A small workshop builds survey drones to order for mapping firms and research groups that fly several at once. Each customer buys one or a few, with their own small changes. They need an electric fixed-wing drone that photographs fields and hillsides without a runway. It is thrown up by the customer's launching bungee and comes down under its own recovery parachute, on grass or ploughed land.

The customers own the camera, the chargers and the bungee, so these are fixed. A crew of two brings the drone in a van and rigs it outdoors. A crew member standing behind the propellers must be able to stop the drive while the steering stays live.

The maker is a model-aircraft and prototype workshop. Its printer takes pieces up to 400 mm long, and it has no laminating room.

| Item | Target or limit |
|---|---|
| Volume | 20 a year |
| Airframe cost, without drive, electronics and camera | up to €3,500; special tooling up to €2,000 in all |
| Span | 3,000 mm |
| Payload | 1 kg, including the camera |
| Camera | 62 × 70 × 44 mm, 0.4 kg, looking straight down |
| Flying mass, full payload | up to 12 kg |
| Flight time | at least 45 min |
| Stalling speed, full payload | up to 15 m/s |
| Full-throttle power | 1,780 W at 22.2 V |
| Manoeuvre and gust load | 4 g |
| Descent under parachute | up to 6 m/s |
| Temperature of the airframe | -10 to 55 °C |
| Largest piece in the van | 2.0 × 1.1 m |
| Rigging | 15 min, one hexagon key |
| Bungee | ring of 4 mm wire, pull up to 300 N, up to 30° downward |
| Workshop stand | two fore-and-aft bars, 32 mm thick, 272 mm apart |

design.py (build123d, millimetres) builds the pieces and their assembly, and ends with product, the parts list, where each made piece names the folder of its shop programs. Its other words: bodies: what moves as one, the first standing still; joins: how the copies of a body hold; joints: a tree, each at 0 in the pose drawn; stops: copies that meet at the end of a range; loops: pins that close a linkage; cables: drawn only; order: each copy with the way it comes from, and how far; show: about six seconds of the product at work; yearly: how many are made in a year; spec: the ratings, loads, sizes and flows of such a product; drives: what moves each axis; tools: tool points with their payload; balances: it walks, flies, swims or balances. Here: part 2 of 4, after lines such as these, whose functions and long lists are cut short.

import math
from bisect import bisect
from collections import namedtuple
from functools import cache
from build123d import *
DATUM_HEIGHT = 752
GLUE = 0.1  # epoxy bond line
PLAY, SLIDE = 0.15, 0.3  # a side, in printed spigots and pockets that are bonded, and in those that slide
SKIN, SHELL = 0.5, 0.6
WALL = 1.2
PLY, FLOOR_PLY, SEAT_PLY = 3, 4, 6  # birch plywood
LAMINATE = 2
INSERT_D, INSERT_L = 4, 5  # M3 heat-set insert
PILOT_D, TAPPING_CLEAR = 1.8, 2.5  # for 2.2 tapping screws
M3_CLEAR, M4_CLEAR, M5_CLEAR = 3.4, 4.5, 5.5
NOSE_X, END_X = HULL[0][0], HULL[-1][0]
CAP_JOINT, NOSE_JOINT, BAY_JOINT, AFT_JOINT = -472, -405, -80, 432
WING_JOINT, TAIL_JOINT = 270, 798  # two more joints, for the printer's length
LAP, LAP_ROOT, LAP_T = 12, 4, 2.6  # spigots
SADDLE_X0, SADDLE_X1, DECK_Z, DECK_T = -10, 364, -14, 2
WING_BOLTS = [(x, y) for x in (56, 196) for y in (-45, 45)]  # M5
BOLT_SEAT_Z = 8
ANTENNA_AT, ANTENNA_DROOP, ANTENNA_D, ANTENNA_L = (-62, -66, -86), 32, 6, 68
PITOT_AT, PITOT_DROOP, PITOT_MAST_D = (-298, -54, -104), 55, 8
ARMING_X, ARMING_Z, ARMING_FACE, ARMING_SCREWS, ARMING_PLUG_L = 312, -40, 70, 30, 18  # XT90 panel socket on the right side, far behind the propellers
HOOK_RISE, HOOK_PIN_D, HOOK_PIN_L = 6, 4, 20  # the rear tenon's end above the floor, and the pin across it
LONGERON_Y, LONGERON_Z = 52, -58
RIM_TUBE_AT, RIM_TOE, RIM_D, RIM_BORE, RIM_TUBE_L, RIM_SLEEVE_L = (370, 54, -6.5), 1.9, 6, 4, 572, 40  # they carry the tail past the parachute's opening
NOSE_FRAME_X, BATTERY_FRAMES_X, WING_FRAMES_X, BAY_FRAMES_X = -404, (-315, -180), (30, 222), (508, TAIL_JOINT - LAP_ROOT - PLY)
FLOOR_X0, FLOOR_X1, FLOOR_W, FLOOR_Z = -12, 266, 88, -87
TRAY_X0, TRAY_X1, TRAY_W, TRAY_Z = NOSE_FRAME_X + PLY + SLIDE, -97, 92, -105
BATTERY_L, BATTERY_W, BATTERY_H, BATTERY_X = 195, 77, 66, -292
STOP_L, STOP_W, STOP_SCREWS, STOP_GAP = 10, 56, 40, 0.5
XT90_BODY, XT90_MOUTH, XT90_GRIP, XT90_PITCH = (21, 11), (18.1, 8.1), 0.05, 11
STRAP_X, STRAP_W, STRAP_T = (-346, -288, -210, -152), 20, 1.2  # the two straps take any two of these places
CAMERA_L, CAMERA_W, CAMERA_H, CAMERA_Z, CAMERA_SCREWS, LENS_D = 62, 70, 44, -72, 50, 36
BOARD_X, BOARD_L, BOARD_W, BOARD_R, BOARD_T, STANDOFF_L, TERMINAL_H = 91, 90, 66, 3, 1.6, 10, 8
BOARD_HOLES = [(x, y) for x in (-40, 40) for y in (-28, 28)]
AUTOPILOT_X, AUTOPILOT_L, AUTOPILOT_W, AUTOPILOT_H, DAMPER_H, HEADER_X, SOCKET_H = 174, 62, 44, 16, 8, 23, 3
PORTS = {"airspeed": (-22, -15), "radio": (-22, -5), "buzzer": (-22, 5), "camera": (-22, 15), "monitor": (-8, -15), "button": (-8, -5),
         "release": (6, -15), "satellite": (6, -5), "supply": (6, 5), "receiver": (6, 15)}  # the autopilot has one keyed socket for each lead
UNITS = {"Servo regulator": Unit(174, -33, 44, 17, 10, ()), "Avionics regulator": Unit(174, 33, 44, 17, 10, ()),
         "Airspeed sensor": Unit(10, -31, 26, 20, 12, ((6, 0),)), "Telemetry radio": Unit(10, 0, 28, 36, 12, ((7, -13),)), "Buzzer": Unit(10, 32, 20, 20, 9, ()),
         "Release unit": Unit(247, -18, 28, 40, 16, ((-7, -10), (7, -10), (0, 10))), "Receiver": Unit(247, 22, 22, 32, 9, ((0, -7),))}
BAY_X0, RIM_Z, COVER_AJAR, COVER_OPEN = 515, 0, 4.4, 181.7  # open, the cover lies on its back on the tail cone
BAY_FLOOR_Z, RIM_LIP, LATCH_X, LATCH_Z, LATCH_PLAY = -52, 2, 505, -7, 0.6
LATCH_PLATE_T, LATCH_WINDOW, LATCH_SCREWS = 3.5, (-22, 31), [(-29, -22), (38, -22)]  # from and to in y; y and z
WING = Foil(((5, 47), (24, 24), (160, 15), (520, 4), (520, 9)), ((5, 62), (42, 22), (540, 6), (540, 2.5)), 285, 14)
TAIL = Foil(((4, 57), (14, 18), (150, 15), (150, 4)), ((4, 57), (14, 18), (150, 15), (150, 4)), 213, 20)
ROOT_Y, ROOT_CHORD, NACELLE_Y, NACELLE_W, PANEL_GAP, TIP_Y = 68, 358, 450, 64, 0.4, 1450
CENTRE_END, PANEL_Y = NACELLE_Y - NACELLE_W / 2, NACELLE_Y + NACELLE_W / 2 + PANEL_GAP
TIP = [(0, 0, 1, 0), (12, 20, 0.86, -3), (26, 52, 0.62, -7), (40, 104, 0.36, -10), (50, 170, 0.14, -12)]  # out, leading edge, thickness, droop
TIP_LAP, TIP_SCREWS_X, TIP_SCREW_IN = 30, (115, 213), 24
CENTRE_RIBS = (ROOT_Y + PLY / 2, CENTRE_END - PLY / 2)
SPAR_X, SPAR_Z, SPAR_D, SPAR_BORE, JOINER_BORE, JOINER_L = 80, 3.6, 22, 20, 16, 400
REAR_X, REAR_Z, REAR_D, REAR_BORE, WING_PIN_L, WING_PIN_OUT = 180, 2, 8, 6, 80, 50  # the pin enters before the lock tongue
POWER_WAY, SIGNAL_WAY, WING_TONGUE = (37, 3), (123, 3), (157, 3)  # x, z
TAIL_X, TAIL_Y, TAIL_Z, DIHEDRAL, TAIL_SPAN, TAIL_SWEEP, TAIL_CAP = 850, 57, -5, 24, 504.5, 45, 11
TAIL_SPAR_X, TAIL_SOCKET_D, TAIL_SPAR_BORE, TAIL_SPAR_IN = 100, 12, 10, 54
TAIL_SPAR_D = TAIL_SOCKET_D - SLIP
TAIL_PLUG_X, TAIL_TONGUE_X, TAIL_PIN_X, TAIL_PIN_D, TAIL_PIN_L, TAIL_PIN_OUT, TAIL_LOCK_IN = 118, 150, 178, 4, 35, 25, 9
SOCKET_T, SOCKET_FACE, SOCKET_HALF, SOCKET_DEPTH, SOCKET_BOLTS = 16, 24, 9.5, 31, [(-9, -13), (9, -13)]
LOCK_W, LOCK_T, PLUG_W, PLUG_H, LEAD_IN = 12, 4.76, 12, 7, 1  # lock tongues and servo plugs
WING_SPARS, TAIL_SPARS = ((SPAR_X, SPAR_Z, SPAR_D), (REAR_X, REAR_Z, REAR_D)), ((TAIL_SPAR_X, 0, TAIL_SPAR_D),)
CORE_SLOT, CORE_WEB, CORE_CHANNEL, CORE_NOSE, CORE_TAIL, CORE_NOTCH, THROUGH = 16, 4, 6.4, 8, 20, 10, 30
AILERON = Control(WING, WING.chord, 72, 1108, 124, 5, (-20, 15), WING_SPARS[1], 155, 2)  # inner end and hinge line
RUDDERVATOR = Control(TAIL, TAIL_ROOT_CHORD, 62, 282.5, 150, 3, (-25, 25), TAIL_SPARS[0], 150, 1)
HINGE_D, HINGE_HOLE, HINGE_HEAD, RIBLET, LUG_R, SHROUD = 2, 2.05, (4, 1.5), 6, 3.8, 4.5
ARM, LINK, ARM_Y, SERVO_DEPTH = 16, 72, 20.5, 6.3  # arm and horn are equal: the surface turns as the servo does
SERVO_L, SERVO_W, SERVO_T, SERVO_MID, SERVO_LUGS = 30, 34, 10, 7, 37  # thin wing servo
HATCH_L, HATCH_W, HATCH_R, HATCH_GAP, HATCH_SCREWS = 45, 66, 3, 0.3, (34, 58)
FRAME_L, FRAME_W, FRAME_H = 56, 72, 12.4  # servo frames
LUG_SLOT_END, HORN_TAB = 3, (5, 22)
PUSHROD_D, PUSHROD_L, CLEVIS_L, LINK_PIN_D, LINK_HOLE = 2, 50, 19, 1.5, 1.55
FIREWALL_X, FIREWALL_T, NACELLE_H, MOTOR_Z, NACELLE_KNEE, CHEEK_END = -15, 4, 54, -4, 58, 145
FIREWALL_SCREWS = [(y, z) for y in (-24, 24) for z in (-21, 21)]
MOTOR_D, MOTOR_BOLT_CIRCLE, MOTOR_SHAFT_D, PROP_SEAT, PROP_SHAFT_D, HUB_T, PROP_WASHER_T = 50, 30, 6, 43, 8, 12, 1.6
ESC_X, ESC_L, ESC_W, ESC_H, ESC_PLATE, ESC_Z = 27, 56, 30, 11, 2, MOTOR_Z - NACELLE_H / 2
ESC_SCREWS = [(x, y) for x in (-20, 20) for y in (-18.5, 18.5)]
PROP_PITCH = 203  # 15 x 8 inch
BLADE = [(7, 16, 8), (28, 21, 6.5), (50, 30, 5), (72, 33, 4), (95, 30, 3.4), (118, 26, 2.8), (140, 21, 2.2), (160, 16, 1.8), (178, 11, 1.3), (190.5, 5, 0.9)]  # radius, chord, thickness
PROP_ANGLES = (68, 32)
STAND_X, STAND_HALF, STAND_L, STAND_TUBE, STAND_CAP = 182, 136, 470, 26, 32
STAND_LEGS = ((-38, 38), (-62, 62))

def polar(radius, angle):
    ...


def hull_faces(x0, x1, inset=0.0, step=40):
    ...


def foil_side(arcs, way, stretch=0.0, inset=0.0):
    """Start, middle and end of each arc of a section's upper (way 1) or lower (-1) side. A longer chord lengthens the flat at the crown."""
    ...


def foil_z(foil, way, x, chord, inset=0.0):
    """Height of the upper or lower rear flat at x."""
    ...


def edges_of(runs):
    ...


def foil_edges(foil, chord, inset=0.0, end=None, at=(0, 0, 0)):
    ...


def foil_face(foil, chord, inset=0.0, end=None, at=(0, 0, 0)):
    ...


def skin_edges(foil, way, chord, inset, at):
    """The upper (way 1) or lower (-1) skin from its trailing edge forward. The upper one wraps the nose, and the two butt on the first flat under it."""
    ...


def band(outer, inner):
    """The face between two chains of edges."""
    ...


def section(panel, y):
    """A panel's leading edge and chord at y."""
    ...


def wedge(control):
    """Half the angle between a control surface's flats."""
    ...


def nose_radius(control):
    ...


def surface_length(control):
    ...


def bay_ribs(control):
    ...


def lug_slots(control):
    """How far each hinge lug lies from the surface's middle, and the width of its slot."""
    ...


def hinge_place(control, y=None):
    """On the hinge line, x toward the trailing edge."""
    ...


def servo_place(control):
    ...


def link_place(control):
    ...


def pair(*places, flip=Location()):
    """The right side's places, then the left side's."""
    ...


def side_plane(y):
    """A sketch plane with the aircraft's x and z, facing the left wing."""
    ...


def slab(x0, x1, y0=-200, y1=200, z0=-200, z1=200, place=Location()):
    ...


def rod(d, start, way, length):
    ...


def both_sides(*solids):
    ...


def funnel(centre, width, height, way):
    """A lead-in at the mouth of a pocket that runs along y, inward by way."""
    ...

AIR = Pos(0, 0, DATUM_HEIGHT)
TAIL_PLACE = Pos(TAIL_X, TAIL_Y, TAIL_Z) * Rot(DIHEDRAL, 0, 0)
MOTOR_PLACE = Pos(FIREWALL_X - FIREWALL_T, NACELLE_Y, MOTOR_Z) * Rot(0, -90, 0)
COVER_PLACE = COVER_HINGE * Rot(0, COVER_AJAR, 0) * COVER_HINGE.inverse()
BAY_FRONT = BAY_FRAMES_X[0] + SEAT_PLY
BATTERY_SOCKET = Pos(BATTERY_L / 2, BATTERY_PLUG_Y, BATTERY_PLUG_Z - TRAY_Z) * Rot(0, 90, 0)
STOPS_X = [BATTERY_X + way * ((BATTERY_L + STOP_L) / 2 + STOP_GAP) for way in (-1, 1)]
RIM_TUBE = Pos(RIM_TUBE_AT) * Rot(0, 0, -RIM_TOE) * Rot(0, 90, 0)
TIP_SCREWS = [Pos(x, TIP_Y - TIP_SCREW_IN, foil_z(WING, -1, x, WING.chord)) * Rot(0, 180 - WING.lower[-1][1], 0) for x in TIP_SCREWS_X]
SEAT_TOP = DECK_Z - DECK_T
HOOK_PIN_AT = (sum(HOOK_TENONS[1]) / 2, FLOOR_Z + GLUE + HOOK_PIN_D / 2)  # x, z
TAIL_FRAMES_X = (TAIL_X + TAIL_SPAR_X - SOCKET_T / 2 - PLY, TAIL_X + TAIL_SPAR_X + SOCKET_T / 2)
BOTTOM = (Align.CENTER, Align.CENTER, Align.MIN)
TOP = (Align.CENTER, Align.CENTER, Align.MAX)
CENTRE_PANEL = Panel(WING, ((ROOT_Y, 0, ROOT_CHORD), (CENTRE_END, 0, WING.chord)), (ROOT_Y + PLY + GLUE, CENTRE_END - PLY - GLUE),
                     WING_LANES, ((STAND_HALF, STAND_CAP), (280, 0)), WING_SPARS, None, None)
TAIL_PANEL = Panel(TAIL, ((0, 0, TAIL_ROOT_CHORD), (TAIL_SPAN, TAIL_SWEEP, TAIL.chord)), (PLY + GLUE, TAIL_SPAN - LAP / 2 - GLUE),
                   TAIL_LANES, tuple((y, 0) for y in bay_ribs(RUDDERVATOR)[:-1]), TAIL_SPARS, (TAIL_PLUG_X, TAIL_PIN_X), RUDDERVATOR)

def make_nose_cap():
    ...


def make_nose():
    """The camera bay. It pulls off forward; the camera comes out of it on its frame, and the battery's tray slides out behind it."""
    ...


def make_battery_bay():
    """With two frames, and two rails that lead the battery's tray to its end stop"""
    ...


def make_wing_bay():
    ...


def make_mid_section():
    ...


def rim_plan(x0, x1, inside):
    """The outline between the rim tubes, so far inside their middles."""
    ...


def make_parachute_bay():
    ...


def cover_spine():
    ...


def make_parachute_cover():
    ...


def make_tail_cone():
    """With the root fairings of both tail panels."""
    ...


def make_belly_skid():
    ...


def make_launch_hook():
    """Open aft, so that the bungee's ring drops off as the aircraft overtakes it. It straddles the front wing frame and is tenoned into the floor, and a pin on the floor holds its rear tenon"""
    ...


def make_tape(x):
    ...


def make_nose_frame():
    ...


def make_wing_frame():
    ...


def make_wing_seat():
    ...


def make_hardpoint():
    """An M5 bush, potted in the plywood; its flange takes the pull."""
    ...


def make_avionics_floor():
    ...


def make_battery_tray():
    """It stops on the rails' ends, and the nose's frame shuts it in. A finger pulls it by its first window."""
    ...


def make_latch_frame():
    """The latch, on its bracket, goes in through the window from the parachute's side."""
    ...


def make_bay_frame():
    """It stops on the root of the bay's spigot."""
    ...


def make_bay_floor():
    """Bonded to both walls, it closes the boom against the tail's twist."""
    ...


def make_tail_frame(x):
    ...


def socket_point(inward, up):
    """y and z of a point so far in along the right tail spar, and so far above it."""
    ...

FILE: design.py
def make_tail_socket():
    half = [socket_point(SOCKET_FACE + 33, -SOCKET_HALF), socket_point(SOCKET_FACE, -SOCKET_HALF), socket_point(SOCKET_FACE, SOCKET_HALF)]
    with BuildPart() as block:
        with BuildSketch(Plane.YZ) as outline:
            Polygon(*half, *((-y, z) for y, z in half[::-1]), align=None)
            fillet(outline.vertices(), 2)
            with Locations(*SOCKET_BOLTS):
                Circle(M3_CLEAR / 2, mode=Mode.SUBTRACT)
        extrude(amount=SOCKET_T / 2, both=True)
        (y, z), (y_in, z_in) = socket_point(SOCKET_FACE, 0), socket_point(SOCKET_FACE + 1, 0)
        for side in (-1, 1):
            with Locations(Plane((0, side * y, z), z_dir=(0, side * (y - y_in), z - z_in))):
                CounterSinkHole(TAIL_SOCKET_D / 2, TAIL_SOCKET_D / 2 + 0.5, SOCKET_DEPTH, 90)
    return block.part


def make_latch_bracket():
    """In the latch servo's frame: x to the right, y up, z aft."""
    back, (left, height), (right, _) = BAY_FRONT - LATCH_X, *((y, z - LATCH_Z + ARM_Y) for y, z in LATCH_SCREWS)
    with BuildPart() as bracket:
        with BuildSketch(Plane.XY.offset(back)):
            with Locations(((left + right) / 2, height + 5.5)):
                RectangleRounded(right - left + 11, 32, 4, align=(Align.CENTER, Align.MAX))
        extrude(amount=LATCH_PLATE_T)
        with Locations((SERVO_MID, 0, back)):
            with GridLocations(SERVO_LUGS + 1, 0, 2, 1):
                Box(7, 14, back - 1, align=TOP)
            with GridLocations(SERVO_LUGS, 0, 2, 1):
                Hole(PILOT_D / 2)
        with Locations((left, height, back + LATCH_PLATE_T), (right, height, back + LATCH_PLATE_T)):
            CounterBoreHole(1.3, 2.6, LATCH_PLATE_T - 2)
    return bracket.part


def make_power_board():
    with BuildPart() as board:
        with BuildSketch():
            RectangleRounded(BOARD_L, BOARD_W, BOARD_R)
            with Locations(*BOARD_HOLES):
                Circle(1.6, mode=Mode.SUBTRACT)
        extrude(amount=BOARD_T)
    return board.part


# ---------------------------------------------------------------- wing and tail

def make_centre_block():
    """The wing's middle, with the fuselage's back over it."""
    with BuildPart() as outer:
        loft(hull_faces(SADDLE_X0 + 0.3, SADDLE_X1 - 0.3))
        add(slab(NOSE_X, END_X, z1=DECK_Z), mode=Mode.SUBTRACT)
        extrude(foil_face(WING, ROOT_CHORD, at=(0, -ROOT_Y, 0)), amount=2 * ROOT_Y, dir=(0, 1, 0))
    with BuildPart() as room:
        loft(hull_faces(SADDLE_X0 + 2, SADDLE_X1 - 2, WALL + 0.1))
        add(slab(NOSE_X, END_X, z1=DECK_Z + 1.6), mode=Mode.SUBTRACT)
        extrude(foil_face(WING, ROOT_CHORD, WALL, ROOT_CHORD - 20, (0, 1.6 - ROOT_Y, 0)), amount=2 * ROOT_Y - 3.2, dir=(0, 1, 0))
        # spar sleeves, a web over each, and bolt bosses
        for x, z, d in WING_SPARS:
            add([rod(d + 3.2, (x, -100, z), (0, 1, 0), 200), slab(x - 0.7, x + 0.7)], mode=Mode.SUBTRACT)
        for x, y in WING_BOLTS:
            add([rod(14, (x, y, DECK_Z), (0, 0, 1), 50), slab(*sorted((x, SPAR_X if x < SPAR_X else REAR_X)), y - 1.5, y + 1.5)], mode=Mode.SUBTRACT)
    with BuildPart() as block:
        add(outer.part)
        add(room.part, mode=Mode.SUBTRACT)
        with BuildSketch(Plane.XZ):
            spar_holes()
            with Locations(POWER_WAY, SIGNAL_WAY):
                Circle(8)
        extrude(amount=ROOT_Y, both=True, mode=Mode.SUBTRACT)
        with BuildSketch(Plane.XY.offset(DECK_Z)):
            for x, length, width in ((53, 26, 60), (SIGNAL_WAY[0], 56, 60), (270, 50, 60)):
                with Locations((x, 0)):
                    RectangleRounded(length, width, 8)
        extrude(amount=6, mode=Mode.SUBTRACT)
        for x, y in WING_BOLTS:
            add([rod(M5_CLEAR, (x, y, DECK_Z), (0, 0, 1), 50), rod(10.6, (x, y, BOLT_SEAT_Z), (0, 0, 1), 30)], mode=Mode.SUBTRACT)
    return block.part


def spar_holes(mode=Mode.ADD):
    for x, z, d in WING_SPARS:
        with Locations((x, z)):
            Circle(d / 2 + GLUE, mode=mode)


def rib_outline(foil, chord, edge=0.0):
    return Plane.XZ.to_local_coords(foil_face(foil, chord, SKIN + GLUE, chord - foil.rib_short, (edge, 0, 0)))


def root_holes(plug, tongue):
    with Locations(plug):
        Rectangle(PLUG_W + 2 * GLUE, PLUG_H + 2 * GLUE, mode=Mode.SUBTRACT)
    with Locations(tongue):
        Rectangle(LOCK_W + 2 * GLUE, LOCK_T + 2 * GLUE, mode=Mode.SUBTRACT)


def hinge_end(control, lug):
    """The hinge wire's hole in a rib; inside the bay the rib ends in a lug."""
    place = hinge_place(control)
    with Locations(Pos(place.position.X, place.position.Z) * Rot(0, 0, -place.orientation.Y)):
        if lug:
            with Locations((-nose_radius(control) - 1, 0)):
                Rectangle(200, 100, align=(Align.MIN, Align.CENTER), mode=Mode.SUBTRACT)
            Rectangle(nose_radius(control) + 2, 2 * LUG_R, align=(Align.MAX, Align.CENTER))
            Circle(LUG_R)
        Circle(HINGE_HOLE / 2, mode=Mode.SUBTRACT)


@cache
def make_wing_rib(chord=WING.chord, kind="centre"):
    """kind: centre, root or outer"""
    with BuildPart() as rib:
        with BuildSketch(Plane.XZ):
            add(rib_outline(WING, chord))
            spar_holes(Mode.SUBTRACT)
            with Locations(POWER_WAY):
                SlotOverall(36, 16, mode=Mode.SUBTRACT)
            if kind == "root":
                root_holes(SIGNAL_WAY, WING_TONGUE)
            else:
                with Locations(((SPAR_X + REAR_X) / 2 + 4, SIGNAL_WAY[1])):
                    SlotOverall(66, 16, mode=Mode.SUBTRACT)
            if kind == "outer":
                hinge_end(AILERON, False)
            if chord > WING.chord + 20:
                with Locations(((REAR_X + chord - 72) / 2, 1)):
                    SlotOverall(chord - 96 - REAR_X, 9, mode=Mode.SUBTRACT)
        extrude(amount=PLY / 2, both=True)
    return rib.part


def make_centre_rib(k):
    return make_wing_rib(section(CENTRE_PANEL, CENTRE_RIBS[k] + PLY / 2)[1])


@cache
def make_tail_rib():
    """At the root"""
    edge, chord = section(TAIL_PANEL, PLY)
    with BuildPart() as rib:
        with BuildSketch(Plane.XZ):
            add(rib_outline(TAIL, chord, edge))
            for x, d in ((TAIL_SPAR_X, TAIL_SPAR_D), (TAIL_PIN_X, TAIL_PIN_D), (hinge_place(RUDDERVATOR).position.X, HINGE_D)):
                with Locations((x, 0)):
                    Circle(d / 2 + GLUE, mode=Mode.SUBTRACT)
            with Locations(((edge + TAIL_SPAR_X + 10) / 2, 0)):
                SlotOverall(TAIL_SPAR_X - edge - 34, 10, mode=Mode.SUBTRACT)
            root_holes((TAIL_PLUG_X, 0), (TAIL_TONGUE_X, 0))
        extrude(amount=PLY / 2, both=True)
    return rib.part


@cache
def make_riblet(control, lug):
    """Carries the hinge wire. A gap in the core places it, and a waxed wire keeps the holes in line while it cures"""
    with BuildPart() as riblet:
        with BuildSketch(Plane.XZ):
            add(rib_outline(control.foil, control.te_x))
            with Locations((control.riblet_x, 0)):
                Rectangle(control.te_x, 100, align=(Align.MAX, Align.CENTER), mode=Mode.SUBTRACT)
            if control is AILERON:
                spar_holes(Mode.SUBTRACT)
            hinge_end(control, lug)
        extrude(amount=RIBLET / 2, both=True)
    return riblet.part


def servo_pocket(control):
    """From and to in x and in y, and the roof's height."""
    place, (spar_x, _, spar_d) = servo_place(control), control.spar
    front, rear = ((place * Pos(SERVO_MID + way * FRAME_L / 2, 0, FRAME_H + SKIN + GLUE - SERVO_DEPTH)).position for way in (-1, 1))
    x0, x1 = min(front.X, spar_x - spar_d / 2 - 2), max(rear.X + 1, spar_x + spar_d / 2 + 2)
    return math.floor(x0 - SLIDE), math.ceil(x1 + SLIDE), front.Y - FRAME_W / 2 - PLAY, front.Y + FRAME_W / 2 + PLAY, round(rear.Z + SLIDE, 1)


def bay_corner(control):
    """The core ends just ahead of the control surface, and closes the section there."""
    return round(hinge_place(control).position.X - nose_radius(control) - 1, 1), bay_ribs(control)[0] - CORE_CHANNEL / 2


def core_channels(panel):
    """Round-ended cuts from below, each as its two centres, width and roof: ways for leads and hinge wire, the root's notch, and the riblets' gaps."""
    (y0, y1), control = panel.core, panel.control
    if not control:
        return [((x, y0), (x, y1), width, z + over) for (x, z), width, over in ((POWER_WAY, CORE_SLOT, 4), (SIGNAL_WAY, CORE_CHANNEL, 2))]
    notch_y, way_x, (*_, pocket_y, _, roof) = y0 + CORE_NOTCH - CORE_SLOT / 2, panel.notch[0], servo_pocket(control)
    cuts = [(*((x, notch_y) for x in panel.notch), CORE_SLOT, THROUGH), ((way_x, y0), (way_x, pocket_y + CORE_SLOT), CORE_CHANNEL, roof)]
    cuts += [((control.riblet_x, y), (bay_corner(control)[0] + CORE_CHANNEL, y), CORE_CHANNEL, THROUGH) for y in bay_ribs(control)[:-1]]
    if control is RUDDERVATOR:
        hinge_x = hinge_place(control).position.X
        cuts.append(((hinge_x, y0), (hinge_x, bay_ribs(control)[0]), CORE_CHANNEL, HINGE_D))
    return cuts


def core_slots(panel):
    """The lightening slots, as core_channels. A web stays between them and round all else."""
    (y0, y1), control, half, slots = panel.core, panel.control, CORE_SLOT / 2, []
    solid = [(0, ROOT_CHORD, y - width / 2, y + width / 2) for y, width in ((y0, 0), *panel.bridges, (y1, 0))]
    if control:
        solid += [servo_pocket(control)[:4], (bay_corner(control)[0] + 1, ROOT_CHORD, bay_corner(control)[1], y1), (*panel.notch, y0, y0 + CORE_NOTCH)]
        solid += [(control.riblet_x - CORE_CHANNEL / 2, ROOT_CHORD, y - CORE_CHANNEL / 2, y + CORE_CHANNEL / 2) for y in bay_ribs(control)[:-1]]
    for x in panel.lanes:
        inside = lambda edge, chord: edge + CORE_NOSE <= x - half and x + half <= edge + chord - CORE_TAIL
        start, limit = y0, next((y for y in range(int(y0), int(y1)) if not inside(*section(panel, y))), y1)
        for near, far in sorted((near, far) for x0, x1, near, far in solid if x0 < x + half + CORE_WEB and x - half - CORE_WEB < x1):
            first, last = math.ceil(start + CORE_WEB + half), math.floor(min(near - CORE_WEB, limit) - half)
            if last - first >= half:
                slots.append(((x, first), (x, last), CORE_SLOT, THROUGH))
            start = max(start, far)
    return slots


def span(faces):
    """Between a panel's two end sections."""
    if abs(faces[0].area - faces[1].area) < 1e-6:
        extrude(faces[0], amount=faces[1].center().Y - faces[0].center().Y, dir=(0, 1, 0))
    else:
        loft(faces, ruled=True)


def make_core(panel, side):
    """Routed foam. Spars, riblets, servo frame and leads are laid into it from below, before the skins go on"""
    foil, control, cuts = panel.foil, panel.control, core_slots(panel) + core_channels(panel)
    with BuildPart() as core:
        span([foil_face(foil, chord, SKIN + GLUE, chord - foil.rib_short, (edge, y, 0)) for y in panel.core for edge, chord in [section(panel, y)]])
        with BuildSketch(Plane.XZ):
            for x, z, d in panel.spars:
                with Locations((x, z - THROUGH / 2)):
                    SlotCenterToCenter(THROUGH, d + 2 * GLUE, rotation=90)
        extrude(amount=-TIP_Y, mode=Mode.SUBTRACT)
        for roof in sorted({cut[3] for cut in cuts}):
            with BuildSketch(Plane.XY.offset(roof)):
                for start, end, width, _ in (cut for cut in cuts if cut[3] == roof):
                    SlotCenterPoint((Vector(start) + Vector(end)) / 2, end, width)
            extrude(amount=-2 * THROUGH, mode=Mode.SUBTRACT)
        if control:
            (x0, x1, y0, y1, roof), (bay_x, bay_y) = servo_pocket(control), bay_corner(control)
            with BuildSketch(Plane.XY.offset(roof)):
                with Locations(((x0 + x1) / 2, (y0 + y1) / 2)):
                    RectangleRounded(x1 - x0, y1 - y0, CORE_SLOT / 2)
            extrude(amount=-THROUGH, mode=Mode.SUBTRACT)
            add(slab(bay_x, ROOT_CHORD, bay_y, TIP_Y), mode=Mode.SUBTRACT)
        if side < 0:
            mirror(about=Plane.XZ, mode=Mode.REPLACE)
    return core.part


def skin_bay(control):
    """From and to in y. The ruddervator's bay runs out at the tip."""
    ribs = bay_ribs(control)
    return ribs[0] + RIBLET / 2, ribs[-1] + (RIBLET if control is RUDDERVATOR else -RIBLET) / 2


def make_skin(panel, way, side):
    """The upper (way 1) or lower (-1) skin. Thickened epoxy shuts the trailing edge between them."""
    control = panel.control
    with BuildPart() as skin:
        span([band(*(skin_edges(panel.foil, way, chord, inset, (edge, y, 0)) for inset in (0, SKIN))) for y, edge, chord in panel.ends])
        if control:
            add(slab(-SHROUD, 100, *skin_bay(control), place=hinge_place(control, 0)), mode=Mode.SUBTRACT)
        if control and way < 0:
            with BuildSketch(Plane(servo_place(control) * Pos(SERVO_MID, 0, -SERVO_DEPTH))):
                RectangleRounded(HATCH_L + 2 * HATCH_GAP, HATCH_W + 2 * HATCH_GAP, HATCH_R + HATCH_GAP)
            extrude(amount=2, both=True, mode=Mode.SUBTRACT)
        if control is AILERON and way < 0:
            with Locations(*TIP_SCREWS):
                Hole(TAPPING_CLEAR / 2)
        if side < 0:
            mirror(about=Plane.XZ, mode=Mode.REPLACE)
    return skin.part


def tip_face(foil, y, edge, thickness, droop, inset=0.0):
    """The foil's section with its leading edge moved aft and its thickness scaled."""
    outline = Wire(foil_edges(foil, foil.chord, inset, foil.chord - 45 * bool(inset)))
    points = [outline @ (0.5 + math.copysign(abs(k / 20) ** 1.9, k) / 2) for k in range(-20, 21)]
    blunt = lambda p, k: math.copysign(0.7, k) * (1 - thickness) * p.X / foil.chord
    points = [(edge + p.X * (1 - edge / foil.chord), y, p.Z * thickness + droop + blunt(p, k - 20)) for k, p in enumerate(points)]
    return Face(Wire([Edge.make_spline(points, parameters=list(range(41))), Edge.make_line(points[-1], points[0])]))


def make_wing_tip(side):
    """It is screwed on. The post for its rear screw keeps the aileron's hinge wire in"""
    with BuildPart() as room:
        extrude(foil_face(WING, WING.chord, SKIN + PLAY + WALL, WING.chord - 45, (0, TIP_Y + 1, 0)), amount=TIP_LAP + 1, dir=(0, -1, 0))
        add([slab(x - 3, x + 3, 0, TIP_Y - TIP_SCREW_IN + 4) for x in TIP_SCREWS_X], mode=Mode.SUBTRACT)
    with BuildPart() as tip:
        loft([tip_face(WING, TIP_Y + out, *row) for out, *row in TIP])
        extrude(foil_face(WING, WING.chord, SKIN + PLAY, WING.chord - 30, (0, TIP_Y, 0)), amount=TIP_LAP, dir=(0, -1, 0))
        add(room.part, mode=Mode.SUBTRACT)
        loft([tip_face(WING, TIP_Y + out + 0.5, edge + 4, *row, 2.8) for out, edge, *row in TIP[:-1]], mode=Mode.SUBTRACT)
        with Locations(*TIP_SCREWS):
            Hole(PILOT_D / 2, 8)
        if side < 0:
            mirror(about=Plane.XZ, mode=Mode.REPLACE)
    return tip.part


@cache
def make_tail_cap():
    hinge_x, spar_x = hinge_place(RUDDERVATOR).position.X - TAIL_SWEEP, TAIL_SPAR_X - TAIL_SWEEP
    with BuildPart() as room:
        extrude(foil_face(TAIL, TAIL.chord, LAP_T, hinge_x - 14, (0, TAIL_CAP / 2, 0)), amount=LAP, dir=(0, -1, 0))
        add(slab(spar_x - TAIL_SPAR_D / 2 - 1.5, spar_x + TAIL_SPAR_D / 2 + 1.5), mode=Mode.SUBTRACT)
        add([rod(d, (x, TAIL_CAP / 3, 0), (0, -1, 0), LAP) for x, d in ((spar_x, TAIL_SPAR_D + 2 * GLUE), (hinge_x, HINGE_D + 2 * GLUE))])
    with BuildPart() as cap:
        loft([tip_face(TAIL, TAIL_CAP * out, edge, thickness, 0) for out, edge, thickness in ((0, 0, 1), (0.5, 1, 0.88), (0.85, 2, 0.6), (1, 4, 0.3))])
        extrude(foil_face(TAIL, TAIL.chord, SKIN + PLAY, hinge_x - 12), amount=LAP / 2, dir=(0, -1, 0))
        add(room.part, mode=Mode.SUBTRACT)
    return cap.part


@cache
def make_lock_tongue(reach):
    """Bonded through a root rib while its panel is fitted, so that it lies on its pocket's floor; a screw from below holds it there"""
    with BuildPart() as tongue:
        with BuildSketch():
            with Locations((0, -reach)):
                Circle(LOCK_W / 2)
                Rectangle(LOCK_W, reach + PLY, align=(Align.CENTER, Align.MIN))
            with Locations((0, PLY + 3.5)):
                RectangleRounded(LOCK_W + 8, 7, 1)
            with Locations((0, -reach)):
                Circle(1.5, mode=Mode.SUBTRACT)
        extrude(amount=LOCK_T / 2, both=True)
    return tongue.part


# ---------------------------------------------------------------- control surfaces and their links

def wedge_edges(control, inset, length):
    radius, half = nose_radius(control) - inset, wedge(control)
    top = polar(radius, 90 - half)
    end = top + polar((length - top.X) / math.cos(math.radians(half)), -half)
    under = lambda p: Vector(p.X, 0, -p.Z)
    return [Edge.make_line(under(end), under(top)), Edge.make_three_point_arc(under(top), (-radius, 0, 0), top), Edge.make_line(top, end)]


@cache
def make_surface_skin(control):
    """Once its ribs are in, thickened epoxy bonds its two lips along the whole trailing edge and closes the section"""
    with BuildPart() as skin:
        extrude(band(*(wedge_edges(control, inset, control.chord) for inset in (0, SHELL))), amount=surface_length(control) / 2, both=True)
        for y, width in lug_slots(control):
            add(slab(-20, LUG_SLOT_END, y - width / 2, y + width / 2), mode=Mode.SUBTRACT)
        add(slab(HORN_TAB[0] - GLUE, HORN_TAB[1] + GLUE, -LAMINATE / 2 - GLUE, LAMINATE / 2 + GLUE, z1=-nose_radius(control) + 1, place=Rot(0, -wedge(control), 0)), mode=Mode.SUBTRACT)
    return skin.part


@cache
def make_surface_rib(control):
    edges = wedge_edges(control, SHELL + GLUE, control.chord - control.foil.rib_short)
    with BuildPart() as rib:
        extrude(Face(Wire([*edges, Edge.make_line(edges[-1] @ 1, edges[0] @ 0)])), amount=LAMINATE / 2, both=True)
        add(rod(HINGE_HOLE, (0, -LAMINATE, 0), (0, 1, 0), 2 * LAMINATE), mode=Mode.SUBTRACT)
    return rib.part


def surface_ribs(control):
    """One at each end, one outside each hinge lug, and one beside the horn."""
    end = surface_length(control) / 2 - LAMINATE / 2
    return sorted([-end, end, LAMINATE, *(y + math.copysign((width + LAMINATE) / 2, y) for y, width in lug_slots(control))])


@cache
def make_horn(control):
    base, (front, rear) = -nose_radius(control) - GLUE, HORN_TAB
    with BuildPart() as horn:
        with BuildSketch(Plane.XZ):
            Polygon((-3, 1 - ARM), (1.6, -2.8 - ARM), (rear + 4, base - 2), (rear + 4, base), (rear, base), (rear, base + 6), (front, base + 6), (front, base), (front - 3, base), align=None)
            with Locations((0, -ARM)):
                Circle(3.3)
                Circle(LINK_HOLE / 2, mode=Mode.SUBTRACT)
        extrude(amount=LAMINATE / 2, both=True)
    return horn.part


def hinge_wire_length(control):
    """From the wing's last rib, or from the tail's root, through all hinges."""
    return HINGE_HEAD[1] + (control.bays * control.pitch + PLY if control is AILERON else TAIL_SPAN + 3)


@cache
def make_hinge_wire(control):
    """It runs dry, and pulls out by its head once the wing's tip or the tail's panel is off"""
    with BuildPart() as wire:
        Cylinder(HINGE_D / 2, hinge_wire_length(control), align=BOTTOM)
        chamfer(wire.edges().group_by(Axis.Z)[-1], 0.3)
        Cylinder(HINGE_HEAD[0] / 2, HINGE_HEAD[1], align=BOTTOM)
    return wire.part


@cache
def make_wire(d, length, point=0.3):
    with BuildPart() as wire:
        Cylinder(d / 2, length)
        chamfer(wire.edges().filter_by(GeomType.CIRCLE), point)
    return wire.part


@cache
def make_servo_frame(control):
    """Bonded to a spar by its two cradles, into the core's pocket and onto the lower skin; the servo's lugs and the hatch screw to it"""
    face, place, (spar_x, spar_z, spar_d) = SKIN + GLUE - SERVO_DEPTH, servo_place(control), control.spar
    spar = (place.inverse() * Pos(spar_x, place.position.Y, spar_z)).position
    with BuildPart() as frame:
        with BuildSketch(Plane.XY.offset(face)):
            with Locations((SERVO_MID, 0)):
                RectangleRounded(FRAME_L, FRAME_W, CORE_SLOT / 2 + 1)
        extrude(amount=5)
        with BuildSketch(Plane.XY.offset(face + 2)):
            with Locations((SERVO_MID, 0)):
                RectangleRounded(FRAME_L - 5, FRAME_W - 5, CORE_SLOT / 2 - 1.5)
        extrude(amount=3, mode=Mode.SUBTRACT)
        reach = sorted((SERVO_MID, spar.X + math.copysign(spar_d / 2 + 1.5, spar.X)))
        add(both_sides(slab(*reach, 14, 22, face + 1, spar.Z)))
        add(rod(spar_d + 2 * GLUE, (spar.X, -FRAME_W, spar.Z), (0, 1, 0), 2 * FRAME_W), mode=Mode.SUBTRACT)
        with Locations((SERVO_MID, 0, face)):
            Box(HATCH_L + 3, 16, FRAME_H, align=BOTTOM)
            with GridLocations(*HATCH_SCREWS, 2, 2):
                Cylinder(3, 7, align=BOTTOM)
                Hole(PILOT_D / 2)
            Box(SERVO_L + 2 * SLIDE, 2 * ARM_Y + 8, 20, align=BOTTOM, mode=Mode.SUBTRACT)
            Box(SERVO_LUGS + 6.6, 8.6, 1 - face, align=BOTTOM, mode=Mode.SUBTRACT)
            with GridLocations(SERVO_LUGS, 0, 2, 1):
                Hole(PILOT_D / 2)
    return frame.part


@cache
def make_servo_hatch():
    with BuildPart() as hatch:
        with BuildSketch():
            RectangleRounded(HATCH_L, HATCH_W, HATCH_R)
            with GridLocations(*HATCH_SCREWS, 2, 2):
                Circle(TAPPING_CLEAR / 2, mode=Mode.SUBTRACT)
            with Locations((-SERVO_MID, ARM_Y)):
                SlotOverall(19, 5, mode=Mode.SUBTRACT)
        extrude(amount=SKIN / 2, both=True)
    return hatch.part


# ---------------------------------------------------------------- nacelles

def nacelle_face(inset=0.0, y=0.0):
    """The box ahead of the spar, run into the wing's section behind the crown."""
    edges = foil_edges(WING, WING.chord, inset, WING.chord - 20 * bool(inset), (0, y, 0))
    top, belly, front = MOTOR_Z + NACELLE_H / 2 - inset, MOTOR_Z - NACELLE_H / 2 + inset, FIREWALL_X - inset
    heel, knee = Vector(CHEEK_END, y, foil_z(WING, -1, CHEEK_END, WING.chord, inset)), Vector(NACELLE_KNEE, y, belly)
    corners = [knee, Vector(front, y, belly), Vector(front, y, top), Vector(NACELLE_KNEE - 20, y, top), edges[-2] @ 0]
    ramp = Edge.make_tangent_arc(knee, (1, 0, 0.06), heel)
    return Face(Wire([Edge.make_line(edges[0] @ 0, heel), ramp, *(Edge.make_line(a, b) for a, b in zip(corners, corners[1:])), *edges[-2:], Edge.make_line(edges[-1] @ 1, edges[0] @ 0)]))


def cheek_holes(mode):
    with Locations((SPAR_X, SPAR_Z)):
        Circle(SPAR_D / 2 + GLUE, mode=mode)
    with Locations(POWER_WAY):
        Circle(8, mode=mode)
    with Locations(SIGNAL_WAY):
        Rectangle(PLUG_W + 2 * GLUE, PLUG_H + 2 * GLUE, mode=mode)


@cache
def make_nacelle():
    half, (tongue_x, tongue_z) = NACELLE_W / 2, WING_TONGUE
    with BuildPart() as room:
        extrude(nacelle_face(WALL), amount=half - LAMINATE - WALL, both=True)
        # bosses for the screws of firewall and motor controller, and a sleeve for the lock tongue
        for y, z in FIREWALL_SCREWS:
            add(slab(FIREWALL_X - 2, FIREWALL_X + 9, *sorted((y - math.copysign(4.5, y), 2 * y)), *sorted((MOTOR_Z + z - math.copysign(4.5, z), 2 * z))), mode=Mode.SUBTRACT)
        add([rod(6, (ESC_X + x, y, ESC_Z), (0, 0, 1), 7) for x, y in ESC_SCREWS], mode=Mode.SUBTRACT)
        add([slab(tongue_x - 7.5, tongue_x + 7.5, z0=tongue_z - 4, z1=tongue_z + 4), rod(10, (tongue_x, 0, -30), (0, 0, 1), 60)], mode=Mode.SUBTRACT)
    with BuildPart() as nacelle:
        extrude(nacelle_face(), amount=half, both=True)
        add(room.part, mode=Mode.SUBTRACT)
        add([slab(FIREWALL_X - 1, CHEEK_END - 3, *sorted((side * (half - LAMINATE), side * 2 * half))) for side in (-1, 1)], mode=Mode.SUBTRACT)
        with BuildSketch(Plane.XZ):
            spar_holes()
            cheek_holes(Mode.ADD)
            with Locations((tongue_x, tongue_z + SLIDE)):
                Rectangle(LOCK_W + 2 * SLIDE, LOCK_T + 2 * SLIDE)
        extrude(amount=half, both=True, mode=Mode.SUBTRACT)
        add([rod(INSERT_D, (FIREWALL_X, y, MOTOR_Z + z), (1, 0, 0), 10) for y, z in FIREWALL_SCREWS], mode=Mode.SUBTRACT)
        add([rod(M3_CLEAR, (tongue_x, 0, tongue_z + 6), (0, 0, -1), 30), rod(6.5, (tongue_x, 0, tongue_z - 6.5), (0, 0, -1), 20)], mode=Mode.SUBTRACT)
        add([funnel((tongue_x, side * half, tongue_z + SLIDE), LOCK_W + 2 * SLIDE, LOCK_T + 2 * SLIDE, -side) for side in (-1, 1)], mode=Mode.SUBTRACT)
        # the controller goes in from below, and its fins stand in the propeller's wash; the motor's leads are plugged through this opening
        with BuildSketch(Plane.XY.offset(ESC_Z)):
            with Locations((ESC_X, 0)):
                RectangleRounded(ESC_L + 2 * SLIDE, ESC_W + 2 * SLIDE, 2)
                with Locations(*ESC_SCREWS):
                    Circle(PILOT_D / 2)
        extrude(amount=ESC_H, mode=Mode.SUBTRACT)
        # the motor's cooling air leaves underneath
        with BuildSketch(Plane.XY.offset(MOTOR_Z - 8)):
            with Locations((SPAR_X + 20, 0)), GridLocations(0, 14, 1, 3):
                SlotOverall(34, 7)
        extrude(amount=-NACELLE_H, mode=Mode.SUBTRACT)
    return nacelle.part


@cache
def make_nacelle_rib():
    with BuildPart() as rib:
        with BuildSketch(Plane.XZ):
            add(Plane.XZ.to_local_coords(nacelle_face()))
            with Locations((CHEEK_END - 3 - GLUE, 0)):
                Rectangle(WING.chord, 100, align=(Align.MIN, Align.CENTER), mode=Mode.SUBTRACT)
            cheek_holes(Mode.SUBTRACT)
        extrude(amount=LAMINATE / 2, both=True)
    return rib.part

@cache
def make_firewall():
    """In the motor's own frame: z forward, x up."""
    with BuildPart() as firewall:
        with BuildSketch():
            RectangleRounded(NACELLE_H, NACELLE_W, 2)
            Circle(6, mode=Mode.SUBTRACT)
            with PolarLocations(MOTOR_BOLT_CIRCLE / 2, 4, 45):
                Circle(M4_CLEAR / 2, mode=Mode.SUBTRACT)
            with PolarLocations(18.5, 4):
                SlotOverall(14, 6, rotation=90, mode=Mode.SUBTRACT)
            with Locations(*((z, y) for y, z in FIREWALL_SCREWS)):
                Circle(M3_CLEAR / 2, mode=Mode.SUBTRACT)
        extrude(amount=-FIREWALL_T)
    return firewall.part


# ---------------------------------------------------------------- bought units

@cache
def make_motor_base():
    with BuildPart() as base:
        Cylinder(MOTOR_D / 2, 6.5, align=BOTTOM)
        chamfer(base.edges().group_by(Axis.Z)[0], 1.5)
        Cylinder(9, 26, align=BOTTOM)
        Hole(5.5)
        with Locations((0, 0, 3), (0, 0, 21)):
            Cylinder(6.5, 5, align=BOTTOM, mode=Mode.SUBTRACT)
        with PolarLocations(MOTOR_BOLT_CIRCLE / 2, 4, 45):
            Hole(2)
        with BuildSketch():
            with PolarLocations(18.5, 3, 270, 270):
                SlotOverall(14, 6, rotation=90)
        extrude(amount=6.5, mode=Mode.SUBTRACT)
    return base.part


@cache
def make_motor_stator():
    """Twelve wound teeth."""
    with BuildPart() as stator:
        with BuildSketch(Plane.XY.offset(10)):
            Circle(12)
            with PolarLocations(15, 12):
                RectangleRounded(10, 5, 1.5)
            Circle(9, mode=Mode.SUBTRACT)
        extrude(amount=15)
    return stator.part


@cache
def make_motor_bearing():
    """A shielded 686."""
    with BuildPart() as bearing:
        Cylinder(6.5, 5, align=BOTTOM)
        Hole(MOTOR_SHAFT_D / 2 + 0.02)
    return bearing.part


@cache
def make_motor_can():
    """With fourteen magnets."""
    with BuildPart() as can:
        with BuildSketch(Plane.XY.offset(7.5)):
            Circle(MOTOR_D / 2)
            Circle(MOTOR_D / 2 - 2, mode=Mode.SUBTRACT)
            with PolarLocations(22, 14):
                Rectangle(3, 7)
        extrude(amount=19.5)
    return can.part


@cache
def make_motor_bell():
    """The spoked end, its shaft and the M8 propeller seat."""
    r, shaft, stud = MOTOR_D / 2, MOTOR_SHAFT_D / 2, PROP_SHAFT_D / 2
    with BuildPart() as bell:
        with BuildSketch(Plane.XZ):
            Polygon((0, 0.5), (4.5, 0.5), (4.5, 2.9), (shaft, 2.9), (shaft, 26.1), (4.5, 26.1), (4.5, 30), (12, 31), (r - 3, 28), (r - 3, 27), (r, 27), (r, 30.5), (r - 1.5, 32),
                    (12, 35.5), (9, 36), (9, PROP_SEAT - 3), (11, PROP_SEAT - 2), (11, PROP_SEAT), (stud, PROP_SEAT), (stud, PROP_SEAT + 26), (stud - 0.7, PROP_SEAT + 27), (0, PROP_SEAT + 27), align=None)
        revolve(axis=Axis.Z)
        with BuildSketch(Plane.XY.offset(27)):
            Circle(r - 3.5)
            Circle(11.5, mode=Mode.SUBTRACT)
            with PolarLocations(16, 7):
                Rectangle(14, 3, mode=Mode.SUBTRACT)
        extrude(amount=10, mode=Mode.SUBTRACT)
    return bell.part


def make_propeller(hand):
    def blade_section(radius, chord, thickness):
        twist = min(math.atan(PROP_PITCH / (2 * math.pi * radius)), math.radians(8 + radius / 2))
        plane = Plane((radius, 0, HUB_T / 2), (0, math.cos(twist), math.sin(twist)), (1, 0, 0))
        sides = [[plane.from_local_coords((chord * u, thickness * v * way)) for u, v in ((0.5, 0), (0.42, 0.3), (0.15, 0.5), (-0.2, 0.38), (-0.5, 0.08))] for way in (1.3, -0.7)]
        return Face(Wire([*(Edge.make_spline(points, parameters=[0, 1, 3, 5, 7]) for points in sides), Edge.make_line(sides[0][-1], sides[1][-1])]))

    with BuildPart() as blade:
        loft([blade_section(*row) for row in BLADE])
    with BuildPart() as propeller:
        Cylinder(13, HUB_T, align=BOTTOM)
        with PolarLocations(0, 2):
            add(blade.part)
        Hole(PROP_SHAFT_D / 2 + 0.03)
        if hand < 0:
            mirror(about=Plane.XZ, mode=Mode.REPLACE)
    return propeller.part


@cache
def make_spinner_nut():
    with BuildPart() as nut:
        with BuildSketch(Plane.XZ):
            with BuildLine():
                Polyline((0, 27), (0, 16), (PROP_SHAFT_D / 2, 16), (PROP_SHAFT_D / 2, 0), (7.5, 0), (7.5, 5))
                ThreePointArc((7.5, 5), (5.8, 17), (1, 27))
                Line((1, 27), (0, 27))
            make_face()
        revolve(axis=Axis.Z)
        add(rod(3, (0, -10, 19.5), (0, 1, 0), 20), mode=Mode.SUBTRACT)
    return nut.part


@cache
def make_servo_case():
    with BuildPart() as case:
        with Locations((SERVO_MID, 0, 0)):
            Box(SERVO_L, SERVO_W, SERVO_T)
            fillet(case.edges().filter_by(Axis.Y), 1)
            Box(SERVO_LUGS + 6, 8, 2)
            with GridLocations(SERVO_LUGS, 0, 2, 1):
                Hole(1.2)
        add(rod(5.1, (0, SERVO_W / 2, 0), (0, -1, 0), 5), mode=Mode.SUBTRACT)
    return case.part


@cache
def make_servo_arm():
    """The splined output with its arm."""
    with BuildPart() as arm:
        with BuildSketch(side_plane(ARM_Y)):
            Polygon((-3.6, 0), (-2.4, -ARM), (2.4, -ARM), (3.6, 0), align=None)
            with Locations((0, -ARM)):
                Circle(2.5)
                Circle(LINK_HOLE / 2, mode=Mode.SUBTRACT)
        extrude(amount=1, both=True)
        add([rod(7.6, (0, SERVO_W / 2 + 0.1, 0), (0, 1, 0), 5), rod(5, (0, SERVO_W / 2 + 1, 0), (0, -1, 0), 5.9)])
    return arm.part


@cache
def make_clevis():
    with BuildPart() as clevis:
        with BuildSketch(Plane.XZ):
            with Locations((4.5, 0)):
                RectangleRounded(14, 4.6, 2)
            Circle(LINK_PIN_D / 2 - 0.01, mode=Mode.SUBTRACT)
        extrude(amount=2.5, both=True)
        add(slab(-3, 9, -1.15, 1.15), mode=Mode.SUBTRACT)
        add(rod(4.2, (CLEVIS_L, 0, 0), (-1, 0, 0), 9))
        add(rod(PUSHROD_D, (CLEVIS_L, 0, 0), (-1, 0, 0), 10), mode=Mode.SUBTRACT)
    return clevis.part


@cache
def make_tube(d, bore, length):
    """Carbon tube, sold cut to length; along z, about its middle."""
    with BuildPart() as tube:
        Cylinder(d / 2, length)
        chamfer(tube.edges().filter_by(GeomType.CIRCLE), 0.3)
        Hole(bore / 2)
    return tube.part


def keyed_sockets(*places):
    with Locations(*places):
        Box(6, 8, SOCKET_H, align=BOTTOM)
        with Locations((0.5, 0, 1)):
            Box(3.4, 6.4, SOCKET_H, align=BOTTOM, mode=Mode.SUBTRACT)


@cache
def make_case(length, width, height, sockets=(), radius=2):
    """An electronic unit in its case."""
    with BuildPart() as case:
        with BuildSketch():
            RectangleRounded(length, width, radius)
        extrude(amount=height)
        chamfer(case.edges().group_by(Axis.Z)[-1], 0.8)
        if sockets:
            keyed_sockets(*((x, y, height) for x, y in sockets))
    return case.part


@cache
def make_motor_controller():
    """Its finned plate lies under z = 0."""
    with BuildPart() as esc:
        add(make_case(ESC_L, ESC_W, ESC_H))
        with BuildSketch():
            RectangleRounded(ESC_L, ESC_W + 14, 3)
            with Locations(*ESC_SCREWS):
                Circle(TAPPING_CLEAR / 2, mode=Mode.SUBTRACT)
        extrude(amount=-ESC_PLATE)
        with Locations((0, 0, -ESC_PLATE)), GridLocations(0, 3.8, 1, 8):
            Box(ESC_L - 4, 1.2, 4, align=TOP)
    return esc.part


def make_autopilot():
    with BuildPart() as autopilot:
        add(make_case(AUTOPILOT_L, AUTOPILOT_W, AUTOPILOT_H, tuple(PORTS.values()), 5))
        # the servo header: seven three-pole sockets
        with Locations((HEADER_X, 0, AUTOPILOT_H)):
            Box(10, 37, SOCKET_H, align=BOTTOM)
            with Locations((0, 0, 1)), GridLocations(0, 5, 1, 7):
                Box(8, 3, SOCKET_H, align=BOTTOM, mode=Mode.SUBTRACT)
    return autopilot.part


def make_camera():
    """Its back, with the socket for supply and trigger, is at x = 0. It records on its own card."""
    with BuildPart() as camera:
        Box(CAMERA_L, CAMERA_W, CAMERA_H, align=(Align.MAX, Align.CENTER, Align.CENTER))
        fillet(camera.edges().filter_by(Axis.X), 6)
        add(rod(LENS_D, (LENS_D / 2 + 2 - CAMERA_L, 0, 0), (0, 0, -1), 42))
        add(rod(LENS_D - 8, (LENS_D / 2 + 2 - CAMERA_L, 0, -40), (0, 0, -1), 3), mode=Mode.SUBTRACT)
        add([rod(3, (0, side * CAMERA_SCREWS / 2, 0), (-1, 0, 0), 8) for side in (-1, 1)], mode=Mode.SUBTRACT)
        keyed_sockets(Rot(0, 90, 0))
    return camera.part


def make_battery():
    """A cased pack with its socket in the rear face."""
    with BuildPart() as battery:
        Box(BATTERY_L, BATTERY_W, BATTERY_H, align=BOTTOM)
        fillet(battery.edges().filter_by(Axis.X), 3)
        with Locations(BATTERY_SOCKET):
            Box(*XT90_MOUTH, 10, align=TOP, mode=Mode.SUBTRACT)
    return battery.part


@cache
def make_strap():
    with BuildPart() as strap:
        with BuildSketch(Plane.YZ):
            with Locations((0, (BATTERY_H - FLOOR_PLY) / 2)):
                RectangleRounded(BATTERY_W + 2 * STRAP_T, BATTERY_H + FLOOR_PLY + 2 * STRAP_T, 3 + STRAP_T)
                RectangleRounded(BATTERY_W, BATTERY_H + FLOOR_PLY, 2.9, mode=Mode.SUBTRACT)
        extrude(amount=STRAP_W / 2, both=True)
    return strap.part


def make_parachute():
    x0, x1 = BAY_X0 + 14, BAY_FRAMES_X[1] - 4
    with BuildPart() as pack:
        for z, inside, height in ((BAY_FLOOR_Z, RIM_D / 2 + 0.5, 120), (RIM_Z + 0.5, -4, 70)):
            with BuildSketch(Plane.XY.offset(z)) as plan:
                Polygon(*rim_plan(x0, x1, inside), align=None)
                fillet(plan.vertices(), 10)
            extrude(amount=height)
        loft([COVER_PLACE * face for face in hull_faces(BAY_X0, TAIL_JOINT, WALL)], mode=Mode.INTERSECT)
        add(COVER_PLACE * cover_spine(), mode=Mode.SUBTRACT)
    return pack.part


@cache
def make_plug():
    """Keyed three-pole plug, bonded in while mated; it mates as its panel slides home."""
    with BuildPart() as plug:
        Box(PLUG_W, 8, PLUG_H, align=(Align.CENTER, Align.MIN, Align.CENTER))
        Box(PLUG_W - 3.2, 6, PLUG_H - 3.2, align=(Align.CENTER, Align.MAX, Align.CENTER))
    return plug.part


@cache
def make_socket():
    with BuildPart() as socket:
        Box(PLUG_W, 10, PLUG_H, align=(Align.CENTER, Align.MAX, Align.CENTER))
        Box(PLUG_W - 3, 6, PLUG_H - 3, align=(Align.CENTER, Align.MAX, Align.CENTER), mode=Mode.SUBTRACT)
    return socket.part


def make_arming_socket():
    with BuildPart() as socket:
        with BuildSketch():
            SlotOverall(38, 16)
            with GridLocations(ARMING_SCREWS, 0, 2, 1):
                Circle(1.2, mode=Mode.SUBTRACT)
        extrude(amount=2)
        Box(*XT90_BODY, 16, align=TOP)
        with Locations((0, 0, 2)):
            Box(*XT90_MOUTH, 10, align=TOP, mode=Mode.SUBTRACT)
    return socket.part


def make_xt90_plug(length, eye=False):
    """With an eye for a lanyard, or else with a way for each lead down to its contact's solder cup."""
    with BuildPart() as plug:
        Box(*XT90_BODY, length, align=BOTTOM)
        chamfer(plug.edges().group_by(Axis.Z)[-1], 2)
        Box(*(size + XT90_GRIP for size in XT90_MOUTH), 9.5, align=TOP)
        if eye:
            add(rod(4, (0, -10, length - 5), (0, 1, 0), 20), mode=Mode.SUBTRACT)
        else:
            with Locations((0, 0, length)), GridLocations(XT90_PITCH, 0, 2, 1):
                Hole(3.1, length)
    return plug.part


def make_antenna():
    with BuildPart() as antenna:
        add(rod(ANTENNA_D, (0, 0, -4), (0, 0, 1), ANTENNA_L + 4))
        fillet(antenna.edges().group_by(Axis.Z)[-1], 2)
    return antenna.part


def make_pitot():
    with BuildPart() as pitot:
        add([rod(PITOT_MAST_D, (0, 0, -3), (0, 0, 1), 22), rod(10, (14, 0, 22), (-1, 0, 0), 26), rod(4, (0, 0, 22), (-1, 0, 0), 62)])
        add(rod(1.5, (-62, 0, 22), (1, 0, 0), 40), mode=Mode.SUBTRACT)
    return pitot.part


@cache
def make_round(d, height, bore=0):
    """A washer, standoff, damper, dowel, button or puck, standing on z = 0."""
    with BuildPart() as piece:
        Cylinder(d / 2, height, align=BOTTOM)
        if bore:
            Hole(bore / 2)
        else:
            chamfer(piece.edges().filter_by(GeomType.CIRCLE), min(d, height) / 10)
    return piece.part


@cache
def make_screw(d, length, head_d, head_h, key=0):
    """With a hexagon socket, or else a cross recess."""
    with BuildPart() as screw:
        Cylinder(head_d / 2, head_h, align=BOTTOM)
        fillet(screw.edges().group_by(Axis.Z)[-1], 0.1 * d if head_h >= d else 0.6 * head_h)
        Cylinder(d / 2, length, align=TOP)
        with BuildSketch(Plane.XY.offset(head_h)):
            if key:
                RegularPolygon(key / 2, 6, major_radius=False)
            else:
                Rectangle(0.9 * d, 0.25 * d)
                Rectangle(0.25 * d, 0.9 * d)
        extrude(amount=-0.55 * head_h, mode=Mode.SUBTRACT)
    return screw.part


@cache
def make_insert():
    with BuildPart() as insert:
        Cylinder(INSERT_D / 2, INSERT_L, align=TOP)
        Hole(1.5)
    return insert.part


@cache
def make_lock_nut():
    with BuildPart() as nut:
        with BuildSketch():
            RegularPolygon(2.75, 6, major_radius=False)
        extrude(amount=2.4)
        Cylinder(2.6, 4, align=BOTTOM)
        Hole(1.5)
    return nut.part


@cache
def make_jam_nut():
    with BuildPart() as nut:
        with BuildSketch():
            RegularPolygon(2, 6, major_radius=False)
            Circle(PUSHROD_D / 2, mode=Mode.SUBTRACT)
        extrude(amount=1.6)
    return nut.part


def make_stand():
    """A double-X keyboard stand; the wing lies on its two arms."""
    foot_z, arm_z = STAND_CAP / 2, DATUM_HEIGHT + foil_side(WING.lower, -1)[-1][0].Z - STAND_CAP / 2
    lean, middle = math.degrees(math.atan2(2 * STAND_HALF, arm_z - foot_z)), (foot_z + arm_z) / 2
    with BuildPart() as stand:
        for side, legs in zip((-1, 1), STAND_LEGS):
            y, x0 = side * STAND_HALF, -STAND_L / 2
            add(rod(STAND_TUBE, (x0 + 5, y, foot_z), (1, 0, 0), STAND_L - 10))
            add([rod(STAND_CAP, (x, y, foot_z), (1, 0, 0), 50) for x in (x0, x0 + STAND_L - 50)])
            add(rod(STAND_CAP, (x0, -y, arm_z), (1, 0, 0), STAND_L))
            with Locations(*(Location((x, 0, middle), (side * lean, 0, 0)) for x in legs)):
                Box(23, 24, math.hypot(2 * STAND_HALF, arm_z - foot_z))
        x0, x1 = STAND_LEGS[1]
        add([rod(12, (x0 - 16, 0, middle), (1, 0, 0), x1 - x0 + 32), rod(70, (x0 + 11, 0, middle), (1, 0, 0), 2)])
        knob = Location((x0, 0, middle), (lean, 0, 0)) * Pos(0, 0, -70)
        add([knob * rod(8, (0, 0, 0), (-1, 0, 0), 24), knob * rod(30, (-22, 0, 0), (-1, 0, 0), 14)])
    return stand.part


@cache
def make_stand_strap():
    """Over the centre wing, and round the stand's bar ahead of it and behind it"""
    bar_z, chord = foil_side(WING.lower, -1)[-1][0].Z - STAND_CAP / 2, section(CENTRE_PANEL, STAND_HALF - STRAP_W / 2)[1]

    def over_wing(inset):
        arcs, x = foil_side(WING.upper, 1, chord - WING.chord, inset), chord - inset
        corner = Vector(x, 0, foil_z(WING, 1, x, chord, inset))
        runs = [run for before, arc in zip([[Vector(inset, 0, bar_z)], *arcs], arcs) for run in ([before[-1], arc[0]], arc)]
        return edges_of([*runs, [arcs[-1][-1], corner], [corner, Vector(x, 0, bar_z)]])

    with BuildPart() as strap:
        extrude(band(over_wing(-STRAP_T - 0.05), over_wing(-0.05)), amount=STRAP_W / 2, both=True)
        add([rod(STAND_CAP + 2 * STRAP_T + 0.1, (x, 0, bar_z), (1, 0, 0), STRAP_W) for x in (-STRAP_W - 0.05, chord + 0.05)])
        add(rod(STAND_CAP + 0.1, (-100, 0, bar_z), (1, 0, 0), 600), mode=Mode.SUBTRACT)
    return strap.part


# ---------------------------------------------------------------- places

CONTROLS = ((AILERON, Location()), (RUDDERVATOR, TAIL_PLACE))
SERVOS = [panel * servo_place(control) for control, panel in CONTROLS]
LINKS = [panel * link_place(control) for control, panel in CONTROLS]
ALONG_X, ALONG_Y, TURN_X, TURN_Z = Rot(0, 90, 0), Rot(-90, 0, 0), Rot(180, 0, 0), Rot(0, 0, 180)
CLEVISES = pair(*(link * end for link in LINKS for end in (Location(), Pos(LINK, 0, 0) * TURN_Z)))
CENTRE_SPAR_L, OUTER_SPAR_L, OUTER_REAR_L = 2 * NACELLE_Y + NACELLE_W, 960, 936
TAIL_SPAR_L, LONGERON_L = 560, 832
WING_LOCK_IN = PANEL_Y - NACELLE_Y
BOARD_Z = FLOOR_Z + STANDOFF_L
STOP_BOLTS = [(x, y) for x in STOPS_X for y in (-STOP_SCREWS / 2, STOP_SCREWS / 2)]
ARMING_PLACE = Pos(ARMING_X, ARMING_FACE, ARMING_Z) * ALONG_Y
BATTERY_PLUG = Pos(BATTERY_X, 0, TRAY_Z) * BATTERY_SOCKET
PROPS = [place * Rot(0, 0, angle) for place, angle in zip(pair(MOTOR_PLACE), PROP_ANGLES)]
LUG_SCREWS = [Pos(SERVO_MID + x, 0, -1) * TURN_X for x in (-SERVO_LUGS / 2, SERVO_LUGS / 2)]
HATCH_HOLES = [Pos(SERVO_MID, 0, GLUE - SERVO_DEPTH) * place * TURN_X for place in GridLocations(*HATCH_SCREWS, 2, 2)]


def on_floor(name):
    return AIR * Pos(UNITS[name].x, UNITS[name].y, FLOOR_Z)


if __name__ == "__main__":
    tapping, m3_washer, insert = make_screw(2.2, 6.5, 4.2, 1.8), make_round(7, 0.5, 3.2), make_insert()
    assembly = Compound(children=[
        Pos(STAND_X, 0, 0) * make_stand(),  # Stand-1
        *[place * make_stand_strap() for place in pair(Pos(0, STAND_HALF, 0))],  # Stand strap
        AIR * make_nose_cap(),  # Nose cap-1
        AIR * make_nose(),  # Nose-1
        AIR * make_battery_bay(),  # Battery bay-1
        AIR * make_wing_bay(),  # Wing bay-1
        AIR * make_mid_section(),  # Mid section-1
        AIR * make_parachute_bay(),  # Parachute bay-1
        AIR * make_tail_cone(),  # Tail cone-1
        AIR * COVER_PLACE * make_parachute_cover(),  # Parachute cover-1
        AIR * make_belly_skid(),  # Belly skid-1
        AIR * make_launch_hook(),  # Launch hook-1
        AIR * Pos(HOOK_PIN_AT[0], -HOOK_PIN_L / 2, HOOK_PIN_AT[1]) * ALONG_Y * make_round(HOOK_PIN_D, HOOK_PIN_L),  # Hook pin-1
        AIR * make_tape(NOSE_JOINT),  # Nose tape-1
        AIR * make_tape(BAY_JOINT),  # Bay tape-1
        AIR * make_tape(AFT_JOINT),  # Aft tape-1
        AIR * Pos(NOSE_FRAME_X, 0, 0) * make_nose_frame(),  # Nose frame-1
        *[AIR * Pos(x, 0, 0) * make_wing_frame() for x in WING_FRAMES_X],  # Wing frame
        AIR * Pos(0, 0, SEAT_TOP - SEAT_PLY) * make_wing_seat(),  # Wing seat-1
        *[AIR * Pos(x, y, SEAT_TOP - SEAT_PLY) * TURN_X * make_hardpoint() for x, y in WING_BOLTS],  # Hardpoint
        AIR * Pos(0, 0, FLOOR_Z - FLOOR_PLY) * make_avionics_floor(),  # Avionics floor-1
        AIR * Pos(0, 0, TRAY_Z - FLOOR_PLY) * make_battery_tray(),  # Battery tray-1
        AIR * Pos(BAY_FRAMES_X[0], 0, 0) * make_latch_frame(),  # Latch frame-1
        AIR * Pos(BAY_FRAMES_X[1], 0, 0) * make_bay_frame(),  # Bay frame-1
        AIR * Pos(0, 0, BAY_FLOOR_Z - PLY) * make_bay_floor(),  # Bay floor-1
        AIR * Pos(TAIL_FRAMES_X[0], 0, 0) * make_tail_frame(TAIL_FRAMES_X[0]),  # Front tail frame-1
        AIR * Pos(TAIL_FRAMES_X[1], 0, 0) * make_tail_frame(TAIL_FRAMES_X[1]),  # Rear tail frame-1
        AIR * Pos(TAIL_X + TAIL_SPAR_X, 0, 0) * make_tail_socket(),  # Tail socket-1
        *[AIR * Pos(TAIL_FRAMES_X[0] - 0.5, y, z) * Rot(0, -90, 0) * make_screw(3, 30, 5.5, 3, 2.5) for y, z in SOCKET_BOLTS],  # Socket bolt
        *[AIR * Pos(x, y, z) * ALONG_X * m3_washer for x in (TAIL_FRAMES_X[0] - 0.5, TAIL_FRAMES_X[1] + PLY) for y, z in SOCKET_BOLTS],  # Socket washer
        *[AIR * Pos(TAIL_FRAMES_X[1] + PLY + 0.5, y, z) * ALONG_X * make_lock_nut() for y, z in SOCKET_BOLTS],  # Socket nut
        *[place * make_tube(REAR_D, REAR_BORE, LONGERON_L) for place in pair(Pos(BAY_FRONT - LONGERON_L / 2, LONGERON_Y, LONGERON_Z) * ALONG_X)],  # Longeron
        *[place * make_tube(RIM_D, RIM_BORE, RIM_TUBE_L) for place in pair(RIM_TUBE * Pos(0, 0, RIM_TUBE_L / 2))],  # Rim tube
